# Double swing door for the end of a data-centre aisle

## Who needs it, and why
Data-centre operators close the ends of their aisles so that hot and cold air don't mix. Staff walk through with full hands, from either side, and sometimes roll equipment through.

## Use
- Pushes open both ways to at least 90° and closes itself.
- Stays open near 90° until pushed again.
- Any push at the free edge: 22 N at most (accessibility limit).
- People see who is coming.
- 100,000 openings without new wear parts.

## Air
- Stays shut against 20 Pa and closes again against 5 Pa.
- Open gaps round the closed door: 0.015 m² in total at most.
- Dry indoor air, 15 to 35 °C.

## Fit
- Outside 1800 mm wide and 2286 mm high, fixed by the racks and ceiling panels.
- At most 110 mm deep, hardware included.
- Clear way at least 850 mm wide and 1900 mm high with the door open at 90°.
- Raised floor: no threshold, nothing let into the tiles, moving parts at least 1 mm clear.
- Site brackets for the sides and top have M8 or 5/16-18 T-nuts for 8 mm slots. Floor brackets take M6 screws at 100 mm pitch.
- At most 65 kg in all. Anything that swings weighs at most 20 kg, so one person can lift it off.

## Safety
- Clear panels to UL 94 V-0.
- At most 0.1 ohm from any frame or door member to the site's M6 earth lug.

## Business
- 400 a year, in this one size.
- Factory cost: 900 euros at most.

---

## What 20 Pa asks of a 22 N push

The clear way must be 850 mm with the door standing open in it, so I make the opening wider: 1066.8 mm between jambs and 2142 mm high.

One leaf would be 1054 x 2129 mm. At 20 Pa the air pushes it with 45 N, 547 mm from the pivot: 24.6 N·m. Whatever holds that must be overcome by hand 1074 mm out, which takes 23 N before any margin. Such a leaf would also weigh about 24 kg. It fails both limits.

Two leaves of 522 x 2129 mm each see 22 N at 281 mm, or 6.3 N·m. That is 11.5 N at the free edge, which leaves room for friction in still air. Against the full 20 Pa it doubles to 23 N, over the limit. Fixed sidelights, 290 mm clear, and a low transom window fill the rest of the 1800 x 2286 mm outline.

## A hinge that swings both ways

A floor spring is out, because nothing may be let into the tiles. Rising hinges that close by weight need no spring, but a 16 kg leaf weighs 157 N. To store 6.3 N·m over the first 12° it would have to climb 8 mm, more than the 6.4 mm gap at its head.

I choose a spring hinge with two barrels, folded like a Z. A jamb flange, the body's web and a leaf flange lie in the gap beside the leaf: 2 + 2.4 + 2 = 6.4 mm. One barrel stands before the jamb on each side. Pushed one way, the leaf takes the body along and turns about the jamb flange's barrel. Pushed the other way, the body stays and the leaf turns about the second barrel. At rest both springs press their flanges against the web, so the frame needs no stop.

The axes are 74 mm apart and the barrels 24 mm across, which makes the door 98 mm deep. Each millimetre on the barrel costs two in depth, so a 30 mm barrel would use up the whole 110 mm.

Three hinges carry a leaf, so each must hold 2.1 N·m. With two it would be 3.1 N·m, more than the 2.9 N·m I expect from a barrel.

Because the axes lie outside the leaf, its far corner moves 2.7 mm towards the other leaf as it swings. Two leaves pushed together close up by 5.4 mm. A meeting gap of 9.5 mm leaves 4.1 mm for hinge play and sawn lengths.

## Closing, holding shut and parking

The torsion spring has 23 coils of 2.5 mm wire at 15.2 mm mean diameter, which gives 0.36 N·m per radian. Wound 130° at rest it gives 0.82 N·m, and at 90° of swing 1.4 N·m at 900 MPa. A spring set to hold 2.1 N·m by itself would reach 2.7 N·m at 90°, or 1,740 MPa. That is too near the wire's strength of about 1,900 MPa, let alone for 100,000 openings.

So a cam shares the work. A compression spring inside the torsion spring presses it with 207 N on two teeth:

- The first flank rises 1.1 mm in 12° at 8 mm radius. That adds 207 N x 0.66 x 8 mm = 1.1 N·m to hold the leaf shut.
- A gentle ramp to 76° helps the leaf to close.
- A falling flank to 98° parks it. At 90° it gives 226 N x 0.88 x 8 mm = 1.6 N·m against the torsion spring's 1.4 N·m.

An adjusting collar with six radial holes sets the torsion spring, and a loose pin holds the setting.

## Flanges 2 mm thick that carry a leaf

If one hinge takes the whole leaf, and I double that for knocks, the load is 315 N. The leaf flange's ear is 14.2 mm wide at its neck, where it turns into the plate 19.2 mm from the axle. The bending stress there is 315 x 19.2 / (14.2 x 2² / 6) = 639 MPa. Mild steel yields at 235 MPa and the gap has no room for thicker sheet, so both flanges are C45, to be hardened after bending. The usual quenched and tempered state yields at only about 490 MPa, so the drawing must still call for a hardness that gives more than 639 MPa.

## Two sections for frame and leaves

The site's T-nuts call for an 8.2 mm slot. The same slot can hold panes, seals and hinge plates, so every member is a 6063 extrusion with a slot in two opposite edges. Frame members are 38.1 mm square. A leaf's stiles and its top and bottom rails are 76.2 x 38.1 mm; its middle rail has the frame's section.

The cost aim decides the joints. Welded corners need dressing, and corner brackets are extra pieces. Here M6 screws pass through one member into bores that the die has already formed in the next. The wide rails have two bores, 38.1 mm apart, because a leaf's corner on one screw could pivot.

Members are drilled and tapped after anodising. Serrated washers cut through the coating under the screw heads, and a braided strap joins each leaf to its jamb.

## Clear panels within 65 kg

The panes are 4 mm polycarbonate, 14 kg in all. Glass of that thickness would add 15 kg and bring the door to 72 kg. Ordinary acrylic doesn't reach V-0.

Polycarbonate grows more than aluminium, by about 0.047 mm per metre and kelvin. The tallest pane, 2222 mm, gains 1.6 mm on the frame from 20 to 35 °C. Its gaskets leave 2 mm.

## Which gaps may stay open

Without seals, the hinge edges and the meeting gap would leave 0.047 m² open. Two brushes with their tips 1 mm into each other close the middle, and leaning rubber fins close the hinge edges between the hinges. None rests on a stop, so both ways stay free.

The head stays open: 6.4 x 1067 mm is 0.007 m², which the limit allows. A fin under each leaf hangs 2.5 mm off the floor, because a dragging seal would work against the springs.

## Making 400 a year

- **Members, hinge bodies, gaskets and fins** are extruded and sawn or cut to length. The hinge body's die forms the keyways, and its barrels are then reamed to 20 mm.
- **Panes** are routed from sheet, so they are plain rectangles with rounded corners.
- **Flanges** are cut from sheet and bent with one inside radius, 3 mm.
- **Cams and lower collars**, 4,800 of each a year, are pressed and sintered. Milling helical lobes one by one would work against the cost aim. Pressing asks for no undercuts.
- **Axles, caps and adjusting collars** are turned from free-cutting bar.
- **Springs** are coiled; backing plates and sleeves are sawn from flat bar and tube.
- **Bought:** screws, washers, pins, thrust bearings, brushes, earth nuts and straps.

## Order of assembly

1. Push the gaskets onto the panes.
2. With the frame lying flat, join transom rail, jambs, sills and top rail round their panes, then close it with the posts.
3. Slide the backing plates and an earth nut into each jamb's slot.
4. Fill both barrels of each hinge body, set the jamb flange's ears over one of them and pass its axle. The caps draw the cam spring down, then a rod winds the torsion spring. Screw the hinge to the jamb through the holes in its web.
5. Build each leaf on one stile, close it with the other, and add backing plates, an earth nut, leaf flanges and seals.
6. Slide the leaf's ears over the free barrels, fit axles and caps, and wind those springs.
7. Fit the earth straps. The site's brackets hold the frame upright.

## Check against the brief

- **Outside 1800 x 2286 mm, depth 110 mm:** met, with 98 mm of depth.
- **Clear way 850 x 1900 mm at 90°:** met, 952 mm between hinge barrel and opposite leaf, and 2142 mm high. A leaf can also park at about 81°; two that do leave about 814 mm.
- **Swing of 90° both ways:** met. The hinge allows nearly 186°, until the leaf lies on the post; on the aisle side the racks stop it earlier.
- **Push of 22 N:** missed against the full 20 Pa, to be tested in still air. I expect 3 x 2.9 N·m / 0.542 m = 16 N in still air, and about 20 N with poor grease. Pushing against the full 20 Pa adds 11.5 N. Before release, the barrels that open against the air must therefore get cams with a gentler first flank, so that each takes at most (22 - 11.5) N x 0.542 m / 3 = 1.9 N·m, poor grease included, and the opposite barrels a gentler parking flank, so that a leaf parked on them lets go before the weakened barrels open. That ties the door to air from one side, which the buyer must confirm, and needs a test, with poor grease too, that the weakened barrels stay shut while a leaf parked the other way is pushed free. The model doesn't have these gentler flanks yet.
- **Shut against 20 Pa:** to be tested. Spring and cam give 1.9 N·m without friction and 2.1 is needed, so the hold depends on friction. The barrels that the air opens therefore need a first flank that rises at least 1.3 mm in 12°, which isn't modelled yet, and their push in still air must then be worked out again.
- **Closing against 5 Pa, parking, 100,000 openings:** to be tested.
- **Open gaps 0.015 m²:** met, about 0.011 m².
- **No threshold, nothing let into the tiles, 1 mm clear of the floor:** met, 2.5 mm as built and over 1.6 mm with the hinges' play taken up, on a level floor. The 0.6 mm left must cover uneven tiles, to be measured on site.
- **Mass 65 kg, moving part 20 kg:** met, 57 kg and about 16 kg.
- **See-through, V-0 panels:** see-through met. V-0 isn't shown: ordinary polycarbonate reaches only V-2, so the sheet needs a UL 94 listing for V-0, clear, at 4 mm.
- **15 to 35 °C:** met at nominal sizes, with 1.6 mm of growth in 2 mm of room. Tolerances on pane and frame lengths must stay within the other 0.4 mm.
- **Site brackets:** met, with outer slots and three M6 holes in each sill.
- **Earth 0.1 ohm:** to be tested.
- **900 euros:** not costed; that takes quotes for parts, tools and assembly. Screwed joints, two member sections and sintered cams serve it.

One weak spot remains in the torsion spring. With a leaf folded back to the post it reaches 1,290 MPa, and one hole more on the collar would take it to about 1,540 MPa. The setting must not go higher. Nothing in the model prevents that, so the collar still needs a stop.

design.py (build123d, millimetres) builds the pieces and their assembly, and ends with product, the parts list, where each made piece names the folder of its shop programs.

FILE: design.py
"""Double swing aisle containment door: two glazed leaves on six double-acting spring hinges."""
from itertools import cycle
from math import acos, atan2, cos, degrees, hypot, isclose, radians, sin, tan

from build123d import *


# Frame and leaves
HEIGHT, WIDTH, OPENING = 2286, 1800, 1066.8
HEAD = 2142  # underside of the transom rail
GAP = 6.4  # at each leaf's head, foot and hinge edge
MEETING = 9.5  # leaves that swing together close up by 5.4, and hinge play and sawn lengths need the rest
BAR, STILE, CORNER = 38.1, 76.2, 2
LEAF_W, LEAF_H = (OPENING - 2 * GAP - MEETING) / 2, HEAD - 2 * GAP
POST_X, JAMB_X, LEAF_X = (WIDTH - BAR) / 2, (OPENING + BAR) / 2, (MEETING + LEAF_W) / 2
LEAF_LIGHT = (LEAF_W - 2 * STILE, (LEAF_H - 2 * STILE - BAR) / 2)  # a window's clear width and height
SIDE_LIGHT = ((WIDTH - OPENING) / 2 - 2 * BAR, HEIGHT - 2 * BAR)
TRANSOM_LIGHT = (OPENING, HEIGHT - HEAD - 2 * BAR)

# Profiles: the T-slot of the 1.5 in series, which takes the site's M8 or 5/16-18 T-nuts
SLOT, LIP, COUNTERBORE = 8.2, 2.5, 11
CAVITY, CAVITY_DEPTH, FLOOR, SLOT_DEPTH = 16.5, 7, 11, 14.5
WALL, EDGE_R = 1.6, 0.5
BOLT, BOLT_CORE, BOLT_CLEAR, BOLT_TAP = 6, 5, 6.6, 22  # M6
BOLT_HEAD, BOLT_KEY, FRAME_BOLT_L, LEAF_BOLT_L = 10, 5, 40, 80  # ISO 4762, set at 4 N m with threadlocker
WASHER_T, WASHER_HOLE = 0.7, 6.4  # serrated: they cut through the anodising and bond the members
BRACKET_HOLES = (-100, 0, 100)  # bare M6 in each sill's aisle face, for the site's floor bracket and earth lug
STILE_BOLTS = [0, *(s * (LEAF_H - k * BAR) / 2 for s in (-1, 1) for k in (1, 3))]
SEAL_NOTCH = (10, 7)  # passes the bottom seal under a stile

# Glazing and seals
PANE, BITE, GROWTH, PANE_R = 4, 6, 1, 2  # GROWTH: room for heat at each edge
RIM_W, RIM_T = 11, 1
RIM = [(RIM_T, RIM_W / 2), (0, RIM_W / 2)]
GASKET_DEPTH, SEAL_DEPTH, BARB, SQUEEZE, FIN = 8, 6, 0.6, 0.5, 1
FLOOR_PLAY, FIN_PRESS, FIN_LEAN = 2.5, 1, 45  # over 1.6 stays clear of the floor when the hinges' play is taken up
BRISTLES, BRUSH_WALL, BRUSH_MESH = 1.5, 1.2, 1  # the tips of the two meeting brushes run into each other

# Earth strap from each jamb to its leaf, under the lowest hinge on the aisle side
STRAP_Z, STRAP_D, STRAP_DROP = (120, 138), 3, 85  # its ends on jamb and leaf
LUG_W, LUG_T, LUG_L, NUT_L = 12, 1.5, 22, 16
BUTTON_D, BUTTON_H, BUTTON_KEY, BUTTON_L = 10.5, 3.3, 4, 10  # ISO 7380 M6

# Hinge, outside: the web lies in the gap at x = 0, the jamb at -x
HINGE_Z, HINGE_PITCH = 200, 914.4
AXIS_X, AXIS_Y, BARREL = 17, 37, 24
PLATE_H, EAR_Z = 86, 48  # EAR_Z: inner face of an ear
CAP_D, CAP_H, CAP_R, CAP_NECK, CAP_NECK_H = 19, 12, 2.5, 15, 2
SHEET, BEND_R, PLATE_END, LIP_Y = 2, 3, 17, 20.1  # LIP_Y: the lip before the jamb
JAMB_ROOT, LEAF_ROOT, PLATE_R = -9, -17.5, 1.5  # ROOT: where an ear's bend begins, from the axle; the leaf's ears clear the jamb's corner
SCREW, SCREW_L, SCREW_HEAD, SCREW_RIM = 5, 10, 9.3, 0.55  # ISO 7046 M5; the rim stands in a hole of the web
SCREW_PITCH, SCREW_HOLE, WEB_HOLE, BACKING = 30, 6.5, 12, (5, 15)
SET_SCREW_Z, SET_SCREW_KEY = 15, 2.5  # ISO 4026 M5, set at 0.5 N m: keeps a backing plate at its height with the hinge off
WEB = GAP - 2 * SHEET

# Hinge, inside, all greased: angles about a barrel count from its keyway
BORE, KEYWAY, KEY_REACH, NECK = 20, 3.2, 15, 38  # NECK: slant of the keyway and the web's end
PLAY, RUN, END_PLAY, CHAMFER = 0.3, 0.25, 1.8, 0.5  # RUN: in the pivots
AXLE, STUD, STUD_L, RELIEF = 5.9, 5, 7, (3.8, 1.5)  # M5 ends
SLEEVE, SLEEVE_WALL = 8, 0.8
BEARING_BORE, BEARING_D, BEARING_H = 6, 12, 4.5  # thrust ball bearing F6-12M, on which the cam spring turns
CAP_TAP, CAP_CORE, CAP_DRILL = 8.2, 4.2, 10.7
SPANNER_PIN, SPANNER_SPAN = 3, 10  # two holes in each cap's crown
ARBOR, ARBOR_H, COLLAR_H, COLLAR_SPIGOT_H = 11.8, 9, 6, 6
HOLES, PIN, PIN_L, PIN_HOLE, PIN_DEPTH, LEAF_PIN = 6, 3, 16, 3.1, 6.5, 33  # a loose pin, gripped by the spring's load
SEAT_H, TRACK_H, TONGUE, TONGUE_FROM = 2, 5, 4, 7
WIRE, COIL_R, COILS, COIL_PITCH, PRELOAD = 2.5, 7.6, 23, 2.6, 130  # wire EN 10270-1 DH; 0.82 N m shut, 1.4 N m at 90 deg
LEG, LEG_BEND, LEG_SLOT, LOWER_LEG = 4, 4, 3, 45

# Cam: a lobe's corners (degrees of swing, height) give a flank that holds the barrel shut with 2.9 N m, a ramp that helps to close it,
# steeper where the spring is weak, and a flank that parks the leaf. That lets go at 1.3 N m (friction 0.15),
# so the idle barrel stays shut while a parked leaf is pushed free.
SHUT, RAMP, CREST, PARKED = (12, 1.1), (45, 2.15), (76, 2.7), (98, 0)
LOBE_AT, LOBE_IN, LOBE_R, CREST_R, TOOTH_H = 40, 6, 8, 1.5, 3.2  # LOBE_R: middle of the track
CAM_H, CAM_FLOOR, CAM_TRAVEL, HOLD_OPEN = 5.5, 1.5, [-0.4, 2.3], 90
CAM_WIRE, CAM_COILS, CAM_SPRING_FREE, CAM_SPRING_H = 2.1, 11, 46, 35.5  # 207 N shut, 250 N on the crest

SPIGOT, AXLE_HOLE, SLEEVE_HOLE = BORE - RUN, AXLE + RUN, SLEEVE + RUN
SCREW_CONE = (SCREW_HEAD - SCREW) / 2
BODY_Z, BODY_H = SEAT_H - EAR_Z, 2 * EAR_Z - SEAT_H - COLLAR_H - END_PLAY
WEB_HOLES = [k * SCREW_PITCH - BODY_Z - END_PLAY / 2 for k in (-1, 0, 1)]
BACKING_HOLES = [-SCREW_PITCH, 0, SET_SCREW_Z, SCREW_PITCH]
CAM_Z = BODY_Z + TRACK_H + TOOTH_H
LEG_Z, SPRING_H = CAM_Z + CAM_FLOOR, 2 * (LEG + LEG_BEND) + COILS * COIL_PITCH
LEG_R, LEG_LAG = hypot(COIL_R, LEG_BEND), degrees(atan2(LEG_BEND, COIL_R))
UPPER_LEG = LOWER_LEG + 2 * LEG_LAG
CAM_SPRING_Z = CAM_Z + CAM_H + ARBOR_H
BEARING_Z = CAM_SPRING_Z + CAM_SPRING_H
SLEEVE_L = EAR_Z + SHEET - BEARING_Z - BEARING_H
JAMB_PIN = LEAF_PIN + 360 / HOLES  # one hole further, so both springs are wound alike
TONGUE_AT = 270 - NECK
SWING = round(180 + 2 * degrees(atan2(AXIS_Y - BAR / 2, (WIDTH - OPENING + GAP) / 2 - AXIS_X)), 1)  # the leaf lies on the post


def polar(r, angle):
    return r * cos(radians(angle)), r * sin(radians(angle))


def pin_edge(distance, angle):
    """Where the flank of a tension pin crosses a plate."""
    return distance * tan(radians(angle)) - PIN / 2 / cos(radians(angle))


# A yoke's plate: its distance from the axis, its two edges, and the angle of the notch in its lower ear
LIP_AT = AXIS_Y - LIP_Y - SHEET
JAMB_YOKE = (LIP_AT, JAMB_ROOT, pin_edge(LIP_AT, JAMB_PIN + NECK - 90), TONGUE_AT + NECK - 90)
LEAF_YOKE = (AXIS_X + WEB / 2, LEAF_ROOT, pin_edge(AXIS_X + GAP / 2, LEAF_PIN - NECK), TONGUE_AT - NECK)
BARRELS = [Pos(-AXIS_X, -AXIS_Y) * Rot(Z=NECK), Pos(-AXIS_X, AXIS_Y) * Rot(Z=-NECK)]  # jamb, leaf
UP, DOWN = (Align.CENTER, Align.CENTER, Align.MIN), (Align.CENTER, Align.CENTER, Align.MAX)

# Members: width, length, screw holes (place, side of the head), tapped ends
MEMBERS = {
    "post": (BAR, HEIGHT, [(s * (HEIGHT - BAR) / 2, -1) for s in (-1, 1)], []),
    "jamb": (BAR, HEIGHT - BAR, [(BAR - HEIGHT / 2, 1), (HEAD + BAR - HEIGHT / 2, -1)], [1]),
    "top_rail": (BAR, WIDTH - 2 * BAR, [(-JAMB_X, -1), (JAMB_X, -1)], [-1, 1]),
    "transom_rail": (BAR, OPENING, [], [-1, 1]),
    "sill": (BAR, SIDE_LIGHT[0], [], [-1, 1]),
    "stile": (STILE, LEAF_H, [(z, -1) for z in STILE_BOLTS], []),
    "leaf_rail": (STILE, LEAF_LIGHT[0], [], [-1, 1]),
    "mid_rail": (BAR, LEAF_LIGHT[0], [], [-1, 1]),
}
# Seals: length, reach of the fin, its lean; at the hinge edge it leans, so that the jamb bends it aside
HINGE_ROOM = EAR_Z + SHEET + END_PLAY
SEALS = {
    "bottom_seal": (LEAF_W, GAP - FLOOR_PLAY, 0),
    "hinge_seal": (HINGE_PITCH - 2 * HINGE_ROOM, GAP + FIN_PRESS, FIN_LEAN),
    "lower_hinge_seal": (STRAP_Z[0] - NUT_L / 2 - GAP - SEAL_NOTCH[1], GAP + FIN_PRESS, FIN_LEAN),
    "upper_hinge_seal": (HEAD - GAP - HINGE_Z - 2 * HINGE_PITCH - HINGE_ROOM, GAP + FIN_PRESS, FIN_LEAN),
}


def bores(width):
    return [(0, 0)] if width == BAR else [(-BAR / 2, 0), (BAR / 2, 0)]


def profile(width):
    """Hollow extrusion with a T-slot in each edge and a screw bore behind each slot."""
    slot = [(0, SLOT), (LIP, SLOT), (LIP, CAVITY), (CAVITY_DEPTH, CAVITY), (SLOT_DEPTH, FLOOR)]
    with BuildSketch() as outside:
        RectangleRounded(width, BAR, CORNER)
        with PolarLocations(width / 2, 2):
            Polygon(*[(-d, w / 2) for d, w in slot], *[(-d, -w / 2) for d, w in reversed(slot)], align=None, mode=Mode.SUBTRACT)
        fillet([v for v in outside.vertices() if abs(v.Y) < CAVITY], EDGE_R)
    void = [(LIP, BAR - 2 * WALL), *((d, w + 2 * WALL) for d, w in slot[2:])]
    with BuildSketch() as hollow:
        Polygon(*[(width / 2 - d, w / 2) for d, w in reversed(void)], *[(d - width / 2, w / 2) for d, w in void], align=None)
        mirror(about=Plane.XZ)
        if width == STILE:  # two webs carry the screws' pull from core to core
            Rectangle(2 * SLOT_DEPTH, FLOOR)
        fillet(hollow.vertices(), EDGE_R)
    with BuildSketch() as section:
        add(outside.sketch)
        add(hollow.sketch, mode=Mode.SUBTRACT)
        with Locations(bores(width)):
            Circle(BOLT_CORE / 2, mode=Mode.SUBTRACT)
    return section.sketch


def make_member(name):
    width, length, holes, taps = MEMBERS[name]
    section = profile(width)
    with BuildPart() as member:
        extrude(section, length / 2, both=True)
        for z, side in holes:
            with Locations(Plane((side * width / 2, 0, z), z_dir=(side, 0, 0))):
                CounterBoreHole(BOLT_CLEAR / 2, COUNTERBORE / 2, LIP + 1, width)
        for end in taps:
            with Locations([(x, y, end * length / 2) for x, y in bores(width)]):
                Hole(BOLT / 2, BOLT_TAP)
    return member.part


def make_stile():
    member = make_member("stile")
    with BuildPart() as stile:
        add(member)
        with Locations((0, 0, -LEAF_H / 2)):
            Box(STILE, *SEAL_NOTCH, align=UP, mode=Mode.SUBTRACT)
    return stile.part


def make_sill():
    member = make_member("sill")
    with BuildPart() as sill:
        add(member)
        with Locations([Plane((0, BAR / 2, z), z_dir=(0, 1, 0)) for z in BRACKET_HOLES]):
            CounterBoreHole(BOLT / 2, BOLT_CLEAR / 2, 2 * WALL, BAR - 2 * WALL)
    return sill.part


def make_pane(light):
    with BuildPart() as pane:
        with BuildSketch():
            RectangleRounded(light[0] + 2 * BITE, light[1] + 2 * BITE, PANE_R)
        extrude(amount=PANE / 2, both=True)
    return pane.part


def gasket_section():
    """A channel with a tapered back, soaped for fitting; the slot's mouth is at x = 0."""
    with BuildSketch() as section:
        Polygon(*RIM, (0, SLOT / 2), (-LIP, SLOT / 2), (-GASKET_DEPTH, SLOT / 2 - BARB), (-GASKET_DEPTH, 0), (-BITE - GROWTH, 0),
                (-BITE - GROWTH, PANE / 2), (-LIP, PANE / 2), (-LIP / 2, PANE / 2 - SQUEEZE), (RIM_T, PANE / 2 - SQUEEZE), align=None)
        mirror(about=Plane.XZ)
    return section.sketch


def make_gasket(length):
    section = gasket_section()
    with BuildPart() as gasket:
        extrude(section, length / 2, both=True)
    return gasket.part


def foot(grip):
    """Half of a seal's rim and barbed foot."""
    return [*RIM, (0, SLOT / 2 + grip), (-LIP, SLOT / 2 + grip), (-LIP, SLOT / 2 + grip + BARB), (-SEAL_DEPTH, SLOT / 2 - BARB)]


def seal_section(reach, lean):
    tip = Vector(1, tan(radians(lean))) * (reach - FIN / 2)
    with BuildSketch() as section:
        Polygon(*foot(SQUEEZE), (-SEAL_DEPTH, PANE / 2), (-RIM_T, PANE / 2), (-RIM_T, 0), (RIM_T, 0), align=None)
        mirror(about=Plane.XZ)
        SlotCenterPoint(tip / 2, tip, FIN)
    return section.sketch


def make_seal(name):
    length, reach, lean = SEALS[name]
    section = seal_section(reach, lean)
    with BuildPart() as seal:
        extrude(section, length / 2, both=True)
    return seal.part


def make_meeting_seal():
    """A brush strip on a snap-in carrier; its bristles root deep in the slot, so they wipe softly."""
    root, reach = BRUSH_WALL - SEAL_DEPTH, (MEETING + BRUSH_MESH) / 2
    with BuildPart() as brush:
        with BuildSketch():
            Polygon(*foot(0), (-SEAL_DEPTH, 0), (reach, 0), (reach, BRISTLES / 2), (root, BRISTLES / 2),
                    (root, SLOT / 2 - BRUSH_WALL), (RIM_T, SLOT / 2 - BRUSH_WALL), align=None)
            mirror(about=Plane.XZ)
        extrude(amount=(LEAF_H - SEAL_NOTCH[1]) / 2, both=True)
    return brush.part


def body_section(bore):
    """Two barrels with keyways, joined by a web that bends round the jamb."""
    knee, stub = AXIS_Y - AXIS_X * tan(radians(NECK)), KEY_REACH + 1.5 * KEYWAY
    with BuildSketch() as barrel:
        Rectangle(stub, WEB, align=(Align.MIN, Align.CENTER))
        for d, key, mode in [(BARREL, KEYWAY + BARREL - BORE, Mode.ADD), (bore, KEYWAY, Mode.SUBTRACT)]:
            Circle(d / 2, mode=mode)
            SlotCenterPoint((KEY_REACH / 2, 0), (KEY_REACH, 0), key, mode=mode)
        fillet([v for v in barrel.vertices() if 0 < v.X < stub - EDGE_R and abs(v.X - KEY_REACH) > EDGE_R], EDGE_R)
    x, y = polar(stub - EDGE_R, NECK)
    with BuildSketch() as section:
        with BuildLine():
            FilletPolyline((x - AXIS_X, y - AXIS_Y), (0, -knee), (0, knee), (x - AXIS_X, AXIS_Y - y), radius=WEB)
        trace(line_width=WEB)
        with Locations(BARRELS):
            add(barrel.sketch)
    return section.sketch


def make_hinge_body():
    section = body_section(BORE)
    with BuildPart() as body:
        extrude(section, BODY_H)
        with Locations([Plane.YZ.shift_origin((0, 0, z)) for z in WEB_HOLES]):
            Hole(WEB_HOLE / 2)
    return body.part


def ear_outline(distance, edge_a, edge_b):
    """An ear from the end of its bend to the eye round the axle."""
    root = [(distance - BEND_R, y) for y in (edge_a, edge_b)]
    tangents = [polar(BARREL / 2, degrees(atan2(y, x) + s * acos(BARREL / 2 / hypot(x, y)))) for (x, y), s in zip(root, (-1, 1))]
    with BuildSketch() as ear:
        with BuildLine():
            Polyline(tangents[0], *root, tangents[1])
            ThreePointArc(tangents[1], (-BARREL / 2, 0), tangents[0])
        make_face()
    return ear.sketch


def tongue_notch(angle):
    with BuildSketch() as notch:
        with Locations(polar(TONGUE_FROM - PLAY + BARREL / 4, angle)):
            RectangleRounded(BARREL / 2, TONGUE + PLAY, EDGE_R, rotation=angle)
    return notch.sketch


def yoke(distance, edge_a, edge_b, notch_at):
    """A strip with two ears bent over the ends of a barrel."""
    ear, notch = ear_outline(distance, edge_a, edge_b), tongue_notch(notch_at)
    with BuildPart() as strip:
        with BuildSketch(Plane.XZ.offset(-edge_b)):
            RectangleRounded(2 * (distance + SHEET), 2 * (EAR_Z + SHEET), BEND_R + SHEET)
            RectangleRounded(2 * distance, 2 * EAR_Z, BEND_R, mode=Mode.SUBTRACT)
            split(bisect_by=Plane.YZ.offset(distance - BEND_R))
        extrude(amount=edge_b - edge_a)
        with BuildSketch(Plane.XY.offset(EAR_Z)):
            add(ear)
            Circle(SLEEVE_HOLE / 2, mode=Mode.SUBTRACT)
        with BuildSketch(Plane.XY.offset(-EAR_Z - SHEET)):
            add(ear)
            Circle(AXLE_HOLE / 2, mode=Mode.SUBTRACT)
            add(notch, mode=Mode.SUBTRACT)
        extrude(amount=SHEET)
    return strip.part


def screw_seats(side):
    """Three screws in a row on the face of a flange that looks at the web."""
    return [Pos(side * WEB / 2, 0, k * SCREW_PITCH) * Rot(Y=-90 * side) for k in (-1, 0, 1)]


def plate_corners(flange):
    """The plate's free corners, and the inside corners at the ears' necks."""
    return [e for e in flange.edges() if isclose(abs(e.center().Z), PLATE_H / 2) and isclose(e.length, SHEET)]


def make_jamb_flange():
    ears = Pos(-AXIS_X, -AXIS_Y) * Rot(Z=90) * yoke(*JAMB_YOKE)
    with BuildPart() as flange:
        with BuildSketch() as angle:
            lip, knee = -AXIS_X - JAMB_YOKE[2], -LIP_Y
            Polygon((-WEB / 2, knee - SHEET), (-WEB / 2, PLATE_END), (-GAP / 2, PLATE_END), (-GAP / 2, knee), (lip, knee), (lip, knee - SHEET), align=None)
            fillet(angle.vertices().sort_by_distance((0, knee - SHEET))[0], BEND_R + SHEET)
            fillet(angle.vertices().sort_by_distance((-GAP / 2, knee))[0], BEND_R)
        extrude(amount=PLATE_H / 2, both=True)
        add(ears)
        fillet(plate_corners(flange), PLATE_R)
        with Locations(screw_seats(-1)):
            CounterSinkHole(SCREW_HOLE / 2, SCREW_HEAD / 2, SHEET, 90)
    return flange.part


def make_leaf_flange():
    ears = Pos(-AXIS_X, AXIS_Y) * yoke(*LEAF_YOKE)
    with BuildPart() as flange:
        with Locations((WEB / 2, -PLATE_END)):
            Box(SHEET, PLATE_END + AXIS_Y + LEAF_YOKE[2], PLATE_H, align=(Align.MIN, Align.MIN, Align.CENTER))
        add(ears)
        fillet(plate_corners(flange), PLATE_R)
        with Locations(screw_seats(1)):
            CounterSinkHole(SCREW_HOLE / 2, SCREW_HEAD / 2, SHEET, 90)
    return flange.part


def make_backing_plate():
    with BuildPart() as plate:
        Box(*BACKING, PLATE_H)
        with Locations([Plane.YZ.shift_origin((0, 0, z)) for z in BACKING_HOLES]):
            Hole(SCREW / 2)
    return plate.part


def leg_slot(angle):
    with BuildSketch() as slot:
        SlotCenterPoint(polar(BARREL / 2, angle), polar(LEG_R, angle), LEG_SLOT)
    return slot.sketch


def make_adjusting_collar():
    """Its top is at z = 0; a rod in the radial holes winds the spring."""
    slot = leg_slot(0)
    with BuildPart() as collar:
        Cylinder(BARREL / 2, COLLAR_H, align=DOWN)
        Cylinder(SPIGOT / 2, COLLAR_H + COLLAR_SPIGOT_H, align=DOWN)
        Cylinder(ARBOR / 2, COLLAR_H + COLLAR_SPIGOT_H + ARBOR_H, align=DOWN)
        chamfer([e for e in collar.edges().filter_by(GeomType.CIRCLE) if e.center().Z < -COLLAR_H - 1 and e.radius > ARBOR / 2], CHAMFER)
        Hole(SLEEVE_HOLE / 2)
        extrude(Pos(Z=-COLLAR_H) * slot, -COLLAR_SPIGOT_H, mode=Mode.SUBTRACT)
        with PolarLocations(BARREL / 2, HOLES, LEAF_PIN - UPPER_LEG), Locations(Pos(Z=-COLLAR_H / 2) * Rot(Y=90)):
            Hole(PIN_HOLE / 2, PIN_DEPTH)
    return collar.part


def lobe(*corners):
    """A helical ramp with rounded crests, from its corners (degrees round the axle, height)."""
    track = FilletPolyline([(radians(angle) * LOBE_R, z) for angle, z in corners], radius=CREST_R).wire()
    with BuildPart() as ramp:
        for point in track.positions([k / 40 for k in range(41)]):
            with BuildSketch(Plane.XZ.rotated((0, 0, degrees(point.X / LOBE_R)))):
                Polygon((LOBE_IN - PLAY, -1), (BARREL / 2, -1), (BARREL / 2, point.Y), (LOBE_IN + PLAY, point.Y), align=None)
        loft()
    return ramp.part


def tongue_outline():
    with BuildSketch() as tongue:
        with PolarLocations(TONGUE_FROM, 1, TONGUE_AT):
            RectangleRounded(BARREL / 2, TONGUE, EDGE_R, align=(Align.MIN, Align.CENTER))
        Circle(BARREL / 2, mode=Mode.INTERSECT)
    return tongue.sketch

def make_lower_collar():
    """Its two teeth lie flank to flank with the cam's lobes; its tongue lies in the notch of the lower ear."""
    tooth = lobe(((CREST[0] - PARKED[0]) * TOOTH_H / CREST[1], 0), (0, TOOTH_H), (SHUT[0] * TOOTH_H / SHUT[1], 0))
    tongue = tongue_outline()
    with BuildPart() as collar:
        Cylinder(BARREL, SEAT_H + TRACK_H, align=UP)  # trimmed together with the teeth
        with Locations((0, 0, SEAT_H + TRACK_H)), PolarLocations(0, 2, LOBE_AT):
            add(tooth)
        Cylinder(SPIGOT / 2, SEAT_H + TRACK_H + TOOTH_H, align=UP, mode=Mode.INTERSECT)
        Cylinder(BARREL / 2, SEAT_H, align=UP)
        fillet(collar.edges().filter_by_position(Axis.Z, SEAT_H, SEAT_H).sort_by(SortBy.RADIUS)[0], PLAY)
        extrude(tongue, SHEET - PLAY, dir=(0, 0, -1))
        Hole(AXLE_HOLE / 2)
    return collar.part


def cam_outline():
    with BuildSketch() as disc:
        Circle(SPIGOT / 2)
        SlotCenterPoint((KEY_REACH / 2, 0), (KEY_REACH, 0), KEYWAY - PLAY)
        fillet([v for v in disc.vertices() if 0 < v.X < BORE / 2], EDGE_R)
    return disc.sketch


def make_cam():
    """Keyed in the barrel, it anchors the torsion spring and rides on the lower collar's teeth."""
    ramp = mirror(lobe((0, 0), SHUT, RAMP, CREST, PARKED), Plane.XY)
    disc, slot = cam_outline(), leg_slot(LOWER_LEG)
    with BuildPart() as cam:
        Cylinder(BARREL, CAM_H, align=UP)  # trimmed together with the lobes
        with PolarLocations(0, 2, LOBE_AT):
            add(ramp)
        extrude(disc, CAM_H, both=True, mode=Mode.INTERSECT)
        extrude(Pos(Z=CAM_FLOOR) * slot, CAM_H, mode=Mode.SUBTRACT)
        Cylinder(ARBOR / 2, CAM_H + ARBOR_H, align=UP)
        fillet([e for e in cam.edges().filter_by(GeomType.CIRCLE) if isclose(2 * e.radius, ARBOR) and isclose(e.center().Z, CAM_H)], EDGE_R)
        Hole(AXLE_HOLE / 2)
    return cam.part


def make_torsion_spring():
    """Right-hand coil with two legs along its axis; opening the leaf winds it tighter."""
    rise = LEG + LEG_BEND
    with BuildPart() as spring:
        with BuildSketch(Plane.XY.offset(rise - WIRE / 2)):
            Circle(COIL_R + WIRE / 2)
            Circle(COIL_R - WIRE / 2, mode=Mode.SUBTRACT)
        extrude(amount=COILS * COIL_PITCH + WIRE)
        for z, way in [(rise, -1), (SPRING_H - rise, 1)]:
            with BuildSketch(Plane.XY.offset(z + way * LEG_BEND)) as wire:
                with Locations((COIL_R, way * LEG_BEND)):
                    Circle(WIRE / 2)
            extrude(amount=way * LEG)
            with BuildSketch(Plane.XY.offset(z + way * LEG_BEND)):
                add(wire.sketch_local)
            revolve(axis=Axis((0, 0, z + way * LEG_BEND), (-1, 0, 0)), revolution_arc=75)  # the rest of the bend lies in the coil
    return spring.part


def make_tube(outside, bore, length):
    with BuildPart() as tube:
        Cylinder(outside / 2, length, align=UP)
        Hole(bore / 2)
    return tube.part


def make_cam_spring():
    return make_tube(ARBOR, ARBOR - 2 * CAM_WIRE, CAM_SPRING_H)


def make_sleeve():
    """The upper journal; the cap presses it onto the cam spring's bearing, so that spring is slack until the caps are screwed on."""
    return make_tube(SLEEVE, SLEEVE - 2 * SLEEVE_WALL, SLEEVE_L)


def make_axle():
    """It takes the cam spring's pull; the caps seat on its shoulders, with threadlocker."""
    shoulder = EAR_Z + SHEET
    with BuildPart() as axle:
        with BuildSketch(Plane.XZ):
            Polygon((0, 0), (AXLE / 2, 0), (AXLE / 2, shoulder), (RELIEF[0] / 2, shoulder), (RELIEF[0] / 2, shoulder + RELIEF[1]),
                    (STUD / 2, shoulder + RELIEF[1]), (STUD / 2, shoulder + STUD_L - CHAMFER), (STUD / 2 - CHAMFER, shoulder + STUD_L),
                    (0, shoulder + STUD_L), align=None)
        revolve()
        mirror(about=Plane.XY)
    return axle.part


def make_cap():
    with BuildPart() as cap:
        with BuildSketch(Plane.XZ) as half:
            Polygon((STUD / 2, 0), (CAP_NECK / 2, 0), (CAP_NECK / 2, CAP_NECK_H), (CAP_D / 2, CAP_NECK_H + (CAP_D - CAP_NECK) / 2),
                    (CAP_D / 2, CAP_H), (0, CAP_H), (0, CAP_DRILL), (CAP_CORE / 2, CAP_DRILL - CAP_CORE / 2 / tan(radians(59))),
                    (CAP_CORE / 2, CAP_TAP), (STUD / 2, CAP_TAP), align=None)
            fillet(half.vertices().group_by(Axis.Y)[-1].sort_by(Axis.X)[-1], CAP_R)
        revolve()
        with Locations((0, 0, CAP_H)), PolarLocations(SPANNER_SPAN / 2, 2):
            Hole(SPANNER_PIN / 2, SPANNER_PIN)
    return cap.part


def make_tension_pin():
    with BuildPart() as pin:
        Cylinder(PIN / 2, PIN_L, align=UP)
        chamfer(pin.edges().filter_by(GeomType.CIRCLE), PLAY)
    return pin.part


def make_bolt(length):
    with BuildPart() as bolt:
        Cylinder(BOLT_HEAD / 2, BOLT, align=UP)
        Cylinder(BOLT / 2, length, align=DOWN)
        with BuildSketch(Plane.XY.offset(BOLT)):
            RegularPolygon(BOLT_KEY / 2, 6, major_radius=False)
        extrude(amount=-BOLT / 2, mode=Mode.SUBTRACT)
    return bolt.part


def make_hinge_screw():
    with BuildPart() as screw:
        Cylinder(SCREW_HEAD / 2, SCREW_RIM, align=UP)
        Cone(SCREW / 2, SCREW_HEAD / 2, SCREW_CONE, align=DOWN)
        Cylinder(SCREW / 2, SCREW_L - SCREW_RIM, align=DOWN)
        with Locations((0, 0, SCREW_RIM)), PolarLocations(0, 2, angular_range=180):
            Box(4.5, 1, 2, align=DOWN, mode=Mode.SUBTRACT)
    return screw.part


def make_set_screw():
    with BuildPart() as screw:
        Cylinder(SCREW / 2, SLOT_DEPTH - LIP, align=DOWN)
        with BuildSketch():
            RegularPolygon(SET_SCREW_KEY / 2, 6, major_radius=False)
        extrude(amount=-SCREW / 2, mode=Mode.SUBTRACT)
    return screw.part


def make_earth_screw():
    with BuildPart() as screw:
        Cylinder(BUTTON_D / 2, BUTTON_H, align=UP)
        fillet(screw.edges().sort_by(Axis.Z)[-1], BUTTON_H - EDGE_R)
        Cylinder(BOLT / 2, BUTTON_L, align=DOWN)
        with BuildSketch(Plane.XY.offset(BUTTON_H)):
            RegularPolygon(BUTTON_KEY / 2, 6, major_radius=False)
        extrude(amount=-BUTTON_KEY / 2, mode=Mode.SUBTRACT)
    return screw.part


def make_earth_nut():
    """Its teeth bite through the anodising under the slot's lips."""
    with BuildPart() as nut:
        Box(NUT_L, BACKING[1], BACKING[0], align=DOWN)
        Hole(BOLT / 2)
    return nut.part


def make_earth_lug():
    with BuildPart() as lug:
        with BuildSketch():
            with Locations((0, -LUG_W / 2)):
                RectangleRounded(LUG_W, LUG_L + LUG_W / 2, CORNER, align=(Align.CENTER, Align.MIN))
            Circle(BOLT_CLEAR / 2, mode=Mode.SUBTRACT)
        extrude(amount=LUG_T)
    return lug.part


# Places. The right half is the left half turned about z, so one hinge serves both hands.
SIDES = [Rot(Z=0), Rot(Z=180)]
ACROSS, HALF_TURN = Rot(Y=90), Rot(Z=180)
SIDE_X, CORE = (POST_X + JAMB_X) / 2, BAR / 2 - SLOT_DEPTH
LEAVES = [side * Pos(-LEAF_X, 0, HEAD / 2) for side in SIDES]
STILES = [leaf * turn * Pos((STILE - LEAF_W) / 2) for leaf in LEAVES for turn in SIDES]
HINGES = [side * Pos((GAP - OPENING) / 2, 0, HINGE_Z + k * HINGE_PITCH) for side in SIDES for k in range(3)]
OVER_HINGES = [HINGE_Z + k * HINGE_PITCH + HINGE_ROOM for k in range(3)]
FLANGES = [hinge * Pos(Z=z) for hinge in HINGES for z in (0, -END_PLAY)]  # jamb, leaf: the leaf hangs on the body's top
AXES = [flange * barrel for flange, barrel in zip(FLANGES, cycle(BARRELS))]
LEAF_PANES = [leaf * Pos(Z=s * (BAR + LEAF_LIGHT[1]) / 2) for leaf in LEAVES for s in (-1, 1)]
SIDE_PANES = [side * Pos(-SIDE_X, 0, HEIGHT / 2) for side in SIDES]
TRANSOM_PANES = [Pos(Z=(HEAD + HEIGHT) / 2)]
SETTLED = Pos(Z=-GROWTH) * Rot(X=90)  # a pane stands on its lower gasket
FRAME_BOLTS = [*(side * Pos(x, 0, z) * Rot(Y=90 * way) * Pos(Z=CORE) for side in SIDES for x, z, way in [
    (-JAMB_X, HEAD + BAR / 2, -1), (-JAMB_X, BAR / 2, 1), (-JAMB_X, HEIGHT - BAR / 2, 0), (-POST_X, BAR / 2, -1), (-POST_X, HEIGHT - BAR / 2, -1)])]
LEAF_BOLTS = [stile * Pos(SLOT_DEPTH - STILE / 2, 0, z) * Rot(Y=-90) for stile in STILES for z in STILE_BOLTS]
BACKINGS = [flange * Rot(Z=a) * Pos(-GAP / 2 - LIP - BACKING[0] / 2) for flange, a in zip(FLANGES, cycle((0, 180)))]
EARTHS = [Pos(s * (x - OPENING / 2), 0, z) * Rot(Y=s * a) for s in (1, -1) for x, z, a in zip((0, GAP), STRAP_Z, (90, -90))]  # jamb, leaf


def uprights(panes, light):
    return [pane * turn * Pos(-light[0] / 2) for pane in panes for turn in SIDES]


def levels(panes, light):
    return [pane * Rot(Y=a) * Pos(-light[1] / 2) for pane in panes for a in (-90, 90)]


def hinge_seals(name, starts):
    """Lengths that begin at these heights."""
    return [side * Pos(GAP - OPENING / 2, 0, z + SEALS[name][0] / 2) * HALF_TURN for side in SIDES for z in starts]


def placed(piece, places):
    return [place * piece for place in places]


def named(piece, *numbers):
    return [f"{piece}-{n}" for n in numbers]


def run(piece, count, k):
    """The k-th set of so many copies."""
    return named(piece, *range(k * count + 1, (k + 1) * count + 1))


def put(copies, way, travel):
    return {"put": copies, "from": way, "travel": travel}


def on_leaf(h):
    """The pieces of hinge h that turn with the leaf."""
    k = 2 * h + 1
    return [f"Leaf flange-{h + 1}", *run("Hinge screw", 3, k), *run("Cap", 2, k), *(f"{piece}-{k + 1}" for piece in (
        "Backing plate", "Set screw", "Axle", "Sleeve", "Thrust bearing", "Lower collar", "Adjusting collar", "Tension pin"))]


def bolt_steps(numbers, way, kind):
    first = 0 if kind == "Frame" else len(FRAME_BOLTS)
    return [put([f"Serrated washer-{first + n}" for n in numbers], way, 30), put(named(f"{kind} screw", *numbers), way, 100)]


def slot_steps(k, b, way):
    """Backing plates and earth lug in the jamb (b = 0) or the hinge stile (b = 1) of side k."""
    plates, earth = [6 * k + 2 * h + b + 1 for h in range(3)], 2 * k + b + 1
    return [put(named("Backing plate", *plates), [0, 0, -1], HEAD), put(named("Set screw", *plates), way, 20),
            put([f"Earth nut-{earth}"], [0, 0, -1], HINGE_Z), put([f"Earth lug-{earth}"], way, 20), put([f"Earth screw-{earth}"], way, 20)]


def axle_steps(n, s, pin_at):
    """The caps draw the cam spring down; then a rod winds the torsion spring, and the pin goes in."""
    return [put([f"Sleeve-{n}"], [0, 0, 1], 40), put([f"Axle-{n}"], [0, 0, 1], 120), put([f"Cap-{2 * n}"], [0, 0, -1], 15),
            put([f"Cap-{2 * n - 1}"], [0, 0, 1], 15), put([f"Tension pin-{n}"], [*polar(s, pin_at), 0], 15)]


def hinge_steps(h, s):
    """Builds hinge h aside and screws it to the jamb through its web; s is 1 on the left and -1 on the right."""
    stack = [("Cam", -1), ("Lower collar", -1), ("Torsion spring", 1), ("Cam spring", 1), ("Thrust bearing", 1), ("Adjusting collar", 1)]
    return [{"group": f"hinge {h + 1}", "steps": [
        {"put": [f"Hinge body-{h + 1}"]}, *(put(run(piece, 2, h), [0, 0, way], 100) for piece, way in stack),
        {"put": [f"Jamb flange-{h + 1}"], "path": [[0, 6 * s, 0], [-50 * s, 0, 0]]}, *axle_steps(2 * h + 1, s, JAMB_PIN + NECK)]},
        put([f"@hinge {h + 1}"], [s, 0, 0], 50), put(run("Hinge screw", 3, 2 * h), [s, 0, 0], 20)]


def glazing(kind, k):
    return [f"{kind} pane-{k + 1}", *run(f"{kind} upright gasket", 2, k), *run(f"{kind} level gasket", 2, k)]


def pane_steps(kind, k, s):
    pane, *gaskets = glazing(kind, k)
    ways = [[-s, 0, 0], [s, 0, 0], [0, 0, -1], [0, 0, 1]]
    return {"group": f"{kind} pane {k + 1}", "steps": [{"put": [pane]}, *(put([g], way, 15) for g, way in zip(gaskets, ways))]}


def jamb_seals(k):
    return [f"Lower hinge seal-{k + 1}", *run("Hinge seal", 2, k), f"Upper hinge seal-{k + 1}"]


def leaf_steps(k, s):
    """Builds a leaf aside, slides its ears over the barrels and passes the axles."""
    stiles, hinges = run("Stile", 2, k), range(3 * k, 3 * k + 3)
    return [{"group": f"leaf {k + 1}", "steps": [
        {"put": stiles[:1]}, put([*run("Leaf rail", 2, k), f"Mid rail-{k + 1}"], [s, 0, 0], 20), *bolt_steps(range(10 * k + 1, 10 * k + 6), [-s, 0, 0], "Leaf"),
        *(step for p in (2 * k, 2 * k + 1) for step in (pane_steps("Leaf", p, s), put([f"@Leaf pane {p + 1}"], [s, 0, 0], 400))),
        put(stiles[1:], [s, 0, 0], 20), *bolt_steps(range(10 * k + 6, 10 * k + 11), [s, 0, 0], "Leaf"), *slot_steps(k, 1, [-s, 0, 0]),
        put(run("Leaf flange", 3, k), [-s, 0, 0], 20), put([c for h in hinges for c in run("Hinge screw", 3, 2 * h + 1)], [-s, 0, 0], 20),
        put(jamb_seals(k), [-s, 0, 0], 20), put([f"Meeting seal-{k + 1}"], [s, 0, 0], 20), put([f"Bottom seal-{k + 1}"], [0, 0, -1], 20)]},
        {"put": [f"@leaf {k + 1}"], "path": [[*polar(5.5 * s, TONGUE_AT - NECK - 180), 0], [0, 100 * s, 0]]},
        *(step for h in hinges for step in axle_steps(2 * h + 2, s, LEAF_PIN - NECK))]


if __name__ == "__main__":
    assembly = Compound(children=[
        *placed(make_member("post"), [side * Pos(-POST_X, 0, HEIGHT / 2) for side in SIDES]),  # Post
        *placed(make_member("jamb"), [side * Pos(-JAMB_X, 0, (HEIGHT - BAR) / 2) for side in SIDES]),  # Jamb
        Pos(Z=HEIGHT - BAR / 2) * ACROSS * make_member("top_rail"),  # Top rail-1
        Pos(Z=HEAD + BAR / 2) * ACROSS * make_member("transom_rail"),  # Transom rail-1
        *placed(make_sill(), [Pos(x, 0, BAR / 2) * ACROSS for x in (-SIDE_X, SIDE_X)]),  # Sill
        *placed(make_bolt(FRAME_BOLT_L), [seat * Pos(Z=WASHER_T) for seat in FRAME_BOLTS]),  # Frame screw
        *placed(make_stile(), STILES),  # Stile
        *placed(make_member("leaf_rail"), [leaf * Pos(Z=s * (LEAF_H - STILE) / 2) * ACROSS for leaf in LEAVES for s in (-1, 1)]),  # Leaf rail
        *placed(make_member("mid_rail"), [leaf * ACROSS for leaf in LEAVES]),  # Mid rail
        *placed(make_bolt(LEAF_BOLT_L), [seat * Pos(Z=WASHER_T) for seat in LEAF_BOLTS]),  # Leaf screw
        *placed(make_tube(BOLT_HEAD, WASHER_HOLE, WASHER_T), FRAME_BOLTS + LEAF_BOLTS),  # Serrated washer
        *placed(make_pane(LEAF_LIGHT), [pane * SETTLED for pane in LEAF_PANES]),  # Leaf pane
        *placed(make_pane(SIDE_LIGHT), [pane * SETTLED for pane in SIDE_PANES]),  # Side pane
        *placed(make_pane(TRANSOM_LIGHT), [pane * SETTLED for pane in TRANSOM_PANES]),  # Transom pane
        *placed(make_gasket(LEAF_LIGHT[1] - 2 * RIM_T), uprights(LEAF_PANES, LEAF_LIGHT)),  # Leaf upright gasket
        *placed(make_gasket(SIDE_LIGHT[1] - 2 * RIM_T), uprights(SIDE_PANES, SIDE_LIGHT)),  # Side upright gasket
        *placed(make_gasket(TRANSOM_LIGHT[1] - 2 * RIM_T), uprights(TRANSOM_PANES, TRANSOM_LIGHT)),  # Transom upright gasket
        *placed(make_gasket(LEAF_LIGHT[0]), levels(LEAF_PANES, LEAF_LIGHT)),  # Leaf level gasket
        *placed(make_gasket(SIDE_LIGHT[0]), levels(SIDE_PANES, SIDE_LIGHT)),  # Side level gasket
        *placed(make_gasket(TRANSOM_LIGHT[0]), levels(TRANSOM_PANES, TRANSOM_LIGHT)),  # Transom level gasket
        *placed(make_meeting_seal(), [leaf * Pos(LEAF_W / 2, 0, SEAL_NOTCH[1] / 2) for leaf in LEAVES]),  # Meeting seal
        *placed(make_seal("bottom_seal"), [leaf * Pos(Z=-LEAF_H / 2) * ACROSS for leaf in LEAVES]),  # Bottom seal
        *placed(make_seal("hinge_seal"), hinge_seals("hinge_seal", OVER_HINGES[:2])),  # Hinge seal
        *placed(make_seal("lower_hinge_seal"), hinge_seals("lower_hinge_seal", [GAP + SEAL_NOTCH[1]])),  # Lower hinge seal
        *placed(make_seal("upper_hinge_seal"), hinge_seals("upper_hinge_seal", OVER_HINGES[2:])),  # Upper hinge seal
        *placed(make_hinge_body(), [hinge * Pos(Z=BODY_Z) for hinge in HINGES]),  # Hinge body
        *placed(make_jamb_flange(), FLANGES[::2]),  # Jamb flange
        *placed(make_leaf_flange(), FLANGES[1::2]),  # Leaf flange
        *placed(make_backing_plate(), BACKINGS),  # Backing plate
        *placed(make_set_screw(), [plate * Pos(BACKING[0] / 2, 0, SET_SCREW_Z) * ACROSS for plate in BACKINGS]),  # Set screw
        *placed(make_hinge_screw(), [flange * seat for flange, s in zip(FLANGES, cycle((-1, 1))) for seat in screw_seats(s)]),  # Hinge screw
        *placed(make_lower_collar(), [axis * Pos(Z=-EAR_Z) for axis in AXES]),  # Lower collar
        *placed(make_cam(), [axis * Pos(Z=CAM_Z) for axis in AXES]),  # Cam
        *placed(make_torsion_spring(), [axis * Pos(Z=LEG_Z) * Rot(Z=LOWER_LEG + LEG_LAG) for axis in AXES]),  # Torsion spring
        *placed(make_cam_spring(), [axis * Pos(Z=CAM_SPRING_Z) for axis in AXES]),  # Cam spring
        *placed(make_tube(BEARING_D, BEARING_BORE, BEARING_H), [axis * Pos(Z=BEARING_Z) for axis in AXES]),  # Thrust bearing
        *placed(make_sleeve(), [axis * Pos(Z=BEARING_Z + BEARING_H) for axis in AXES]),  # Sleeve
        *placed(make_adjusting_collar(), [axis * Pos(Z=EAR_Z) * Rot(Z=UPPER_LEG) for axis in AXES]),  # Adjusting collar
        *placed(make_tension_pin(), [axis * Rot(Z=a) * Pos(BARREL / 2 - PIN_DEPTH, 0, EAR_Z - COLLAR_H / 2) * ACROSS for axis, a in zip(AXES, cycle((JAMB_PIN, LEAF_PIN)))]),  # Tension pin
        *placed(make_axle(), AXES),  # Axle
        *placed(make_cap(), [axis * Rot(X=a) * Pos(Z=EAR_Z + SHEET) for axis in AXES for a in (0, 180)]),  # Cap
        *placed(make_earth_nut(), [seat * Pos(Z=-LIP) for seat in EARTHS]),  # Earth nut
        *placed(make_earth_lug(), EARTHS),  # Earth lug
        *placed(make_earth_screw(), [seat * Pos(Z=LUG_T) for seat in EARTHS]),  # Earth screw
    ])

    def made(names, material, finish, **more):
        return {name: {"folder": name.lower().replace(" ", "_"), "material": material, "finish": finish, **more} for name in names}

    def point(place, *xyz):
        return list((place * Pos(*xyz)).position)

    KINDS = {"Leaf": 4, "Side": 2, "Transom": 1}  # panes
    bodies, joints, stops, followers, springs, cables = {"frame": []}, [], [], [], [], []

    for k, hand in enumerate(("left", "right")):
        hinges = range(3 * k, 3 * k + 3)
        link, leaf = f"{hand} hinge bodies", f"{hand} leaf"
        bodies[link] = run("Hinge body", 3, k)
        bodies[leaf] = [*run("Stile", 2, k), *run("Leaf rail", 2, k), *run("Leaf screw", 10, k), *jamb_seals(k),
                        *(f"{piece}-{k + 1}" for piece in ("Mid rail", "Meeting seal", "Bottom seal")),
                        *(f"Earth {part}-{2 * k + 2}" for part in ("nut", "lug", "screw")), *run("Serrated washer", 10, k + 1),
                        *glazing("Leaf", 2 * k), *glazing("Leaf", 2 * k + 1), *(c for h in hinges for c in on_leaf(h))]
        start, end = (point(seat, 0, LUG_L, LUG_T / 2) for seat in EARTHS[2 * k:2 * k + 2])
        cables.append({"d": STRAP_D, "finish": "tinned copper", "through": [
            ["frame", start, [0, 1, 0]], [link, [start[0], AXIS_Y, start[2] - STRAP_DROP], [0, 1, 0]], [leaf, end, [0, -1, 0]]]})
        for b, (flange, carrier) in enumerate([("Jamb flange", "frame"), ("Leaf flange", leaf)]):
            swing = f"{hand} {'out' if b == k else 'in'}"
            cams, numbers = f"{swing} cams", [2 * h + b + 1 for h in hinges]
            detent = [f"Cam-{numbers[0]}", f"Lower collar-{numbers[0]}"]
            at = point(AXES[numbers[0] - 1], 0, 0, 0)
            bodies[cams] = [c for piece in ("Cam", "Torsion spring", "Cam spring") for c in named(piece, *numbers)]
            # The cam parks the leaf from 81 to 101 deg only, and on site the racks end the inward swing early
            joints += [{"name": swing, "type": "hinge", "on": ("frame", link)[b], "moves": (link, leaf)[b], "at": at, "axis": [0, 0, 2 * b - 1],
                        "range": [0, SWING], "holds_by": detent},
                       {"name": f"{swing} detent", "type": "slide", "on": link, "moves": cams, "at": at, "axis": [0, 0, 1], "range": CAM_TRAVEL}]
            stops += [{"joint": swing, "at": 0, "between": [f"{flange}-{3 * k + 1}", f"Hinge body-{3 * k + 1}"]},
                      {"joint": swing, "at": SWING, "between": [f"Mid rail-{k + 1}", f"Post-{k + 1}"]}]
            followers.append({"joint": f"{swing} detent", "between": detent, "toward": -1})
            for n in numbers:
                axis = AXES[n - 1]
                springs += [{"copy": f"Torsion spring-{n}", "from": [cams, point(axis, *polar(LEG_R, LOWER_LEG), LEG_Z)],
                             "to": [carrier, point(axis, *polar(LEG_R, UPPER_LEG), LEG_Z + SPRING_H)]},
                            {"copy": f"Cam spring-{n}", "from": [cams, point(axis, 0, 0, CAM_SPRING_Z)],
                             "to": [carrier, point(axis, 0, 0, BEARING_Z)]}]

    product = {
        "name": "Double swing aisle containment door",
        "yearly": 400,
        "pieces": {
            **made(["Post", "Jamb", "Top rail", "Transom rail", "Sill", "Stile", "Leaf rail", "Mid rail"], "aluminium 6063-T6", "anodised aluminium"),
            **made([f"{kind} pane" for kind in KINDS], "PC V0", "clear"),
            **made([f"{kind} {way} gasket" for kind in KINDS for way in ("upright", "level")], "rubber EPDM", "dark grey rubber"),
            **made(["Bottom seal", "Hinge seal", "Lower hinge seal", "Upper hinge seal"], "rubber EPDM", "dark grey rubber"),
            **made(["Hinge body"], "aluminium 6063-T6", "black anodised"),
            **made(["Jamb flange", "Leaf flange"], "steel C45", "blackened steel"),
            **made(["Backing plate", "Sleeve"], "mild steel S235", "zinc steel"),
            **made(["Adjusting collar"], "free-cutting steel 11SMnPb30", "blackened steel"),
            **made(["Axle"], "free-cutting steel 11SMnPb30", "zinc steel", threads=[
                {"male": True, "d": STUD, "pitch": 0.8, "from": [0, 0, s * (EAR_Z + SHEET + RELIEF[1])], "to": [0, 0, s * (EAR_Z + SHEET + STUD_L)]} for s in (-1, 1)]),
            **made(["Cap"], "free-cutting steel 11SMnPb30", "blackened steel", threads=[{"male": False, "d": STUD, "pitch": 0.8, "from": [0, 0, 0], "to": [0, 0, CAP_TAP]}]),
            **made(["Lower collar", "Cam"], "sintered steel", "blackened steel"),
            **made(["Torsion spring", "Cam spring"], "spring steel", "steel"),
            "Frame screw": {"bought": "ISO4762 M6x40"},
            "Leaf screw": {"bought": "ISO4762 M6x80"},
            "Hinge screw": {"bought": "countersunk screw ISO 7046 M5x10 with locking patch", "material": "steel", "finish": "blackened steel", "grams": 1.7,
                            "threads": [{"male": True, "d": SCREW, "pitch": 0.8, "from": [0, 0, -SCREW_CONE], "to": [0, 0, SCREW_RIM - SCREW_L]}]},
            "Set screw": {"bought": "ISO4026 M5x12"},
            "Serrated washer": {"bought": "serrated safety washer S6, 6.4 x 10 x 0.7", "material": "spring steel", "finish": "zinc steel", "grams": 0.2},
            "Tension pin": {"bought": "hardened dowel pin ISO 8734 3x16", "material": "steel", "finish": "blackened steel", "grams": 0.9},
            "Thrust bearing": {"bought": "thrust ball bearing F6-12M, 6 x 12 x 4.5", "material": "bearing steel 100Cr6", "finish": "steel", "grams": 2},
            "Meeting seal": {"bought": "brush strip for slot 8, soft PP bristles 10 high", "material": "PP", "finish": "black plastic", "grams": 80, "flexible": True},
            "Earth nut": {"bought": "toothed earthing T-slot nut M6 for slot 8", "material": "steel", "finish": "zinc steel", "grams": 8,
                          "threads": [{"male": False, "d": BOLT, "pitch": 1, "from": [0, 0, 0], "to": [0, 0, -BACKING[0]]}]},
            "Earth lug": {"bought": "pressed end of a braided earth strap, 6 mm2 x 250, M6", "material": "copper", "finish": "tinned copper", "grams": 5},
            "Earth screw": {"bought": "ISO7380 M6x10"},
        },
        "bodies": bodies,
        "joins": [*([f"Tension pin-{n}", f"Adjusting collar-{n}", "rests"] for n in range(1, 13)),
                  *([gasket, glazing(kind, k)[0], "clamp"] for kind, count in KINDS.items() for k in range(count) for gasket in glazing(kind, k)[1:]),
                  *([f"Meeting seal-{k + 1}", f"Stile-{2 * k + 2}", "snap"] for k in (0, 1)),
                  *([f"Bottom seal-{k + 1}", f"Leaf rail-{2 * k + 1}", "snap"] for k in (0, 1)),
                  *([seal, f"Stile-{2 * k + 1}", "snap"] for k in (0, 1) for seal in jamb_seals(k))],
        "bends": [named("Meeting seal", 1, 2), *([seal, f"Jamb-{k + 1}"] for k in (0, 1) for seal in jamb_seals(k))],
        "joints": joints,
        "stops": stops,
        "followers": followers,
        "springs": springs,
        "cables": cables,
        "order": [  # the frame lies flat; on site a leaf comes off by its flange screws, swung open
            {"put": ["Transom rail-1"]}, pane_steps("Transom", 0, 1), put(["@Transom pane 1"], [0, 0, 1], 20),
            *(step for k, s in enumerate((1, -1)) for step in (
                put([f"Jamb-{k + 1}"], [-s, 0, 0], 20), *bolt_steps([5 * k + 1], [-s, 0, 0], "Frame"),
                put([f"Sill-{k + 1}"], [-s, 0, 0], 20), *bolt_steps([5 * k + 2], [s, 0, 0], "Frame"),
                pane_steps("Side", k, s), put([f"@Side pane {k + 1}"], [-s, 0, 0], 320))),
            put(["Top rail-1"], [0, 0, 1], 20), *bolt_steps([3, 8], [0, 0, 1], "Frame"),
            *(step for k, s in enumerate((1, -1)) for step in (
                put([f"Post-{k + 1}"], [-s, 0, 0], 20), *bolt_steps([5 * k + 4, 5 * k + 5], [-s, 0, 0], "Frame"), *slot_steps(k, 0, [s, 0, 0]),
                *(step for h in range(3 * k, 3 * k + 3) for step in hinge_steps(h, s)), *leaf_steps(k, s))),
        ],
        "show": [*({"move": {"left out": HOLD_OPEN, "right out": HOLD_OPEN}, "seconds": t} for t in (1.5, 1)),
                 {"move": {"left out": 0, "right out": 0}, "seconds": 1.2}, {"move": {"left in": 70, "right in": 70}, "seconds": 1.2},
                 {"move": {"left in": 0, "right in": 0}, "seconds": 1.2}],
        "stands": False,
        "mounted": [*named("Post", 1, 2), *named("Sill", 1, 2), "Top rail-1"],  # by the site's brackets, in the outer T-slots and the sills' holes
        "spec": {"size": [WIDTH, 2 * AXIS_Y + BARREL, HEIGHT], "grams": 57200, "mates": [["Post-1", "T-slot nut M8"]]},
    }
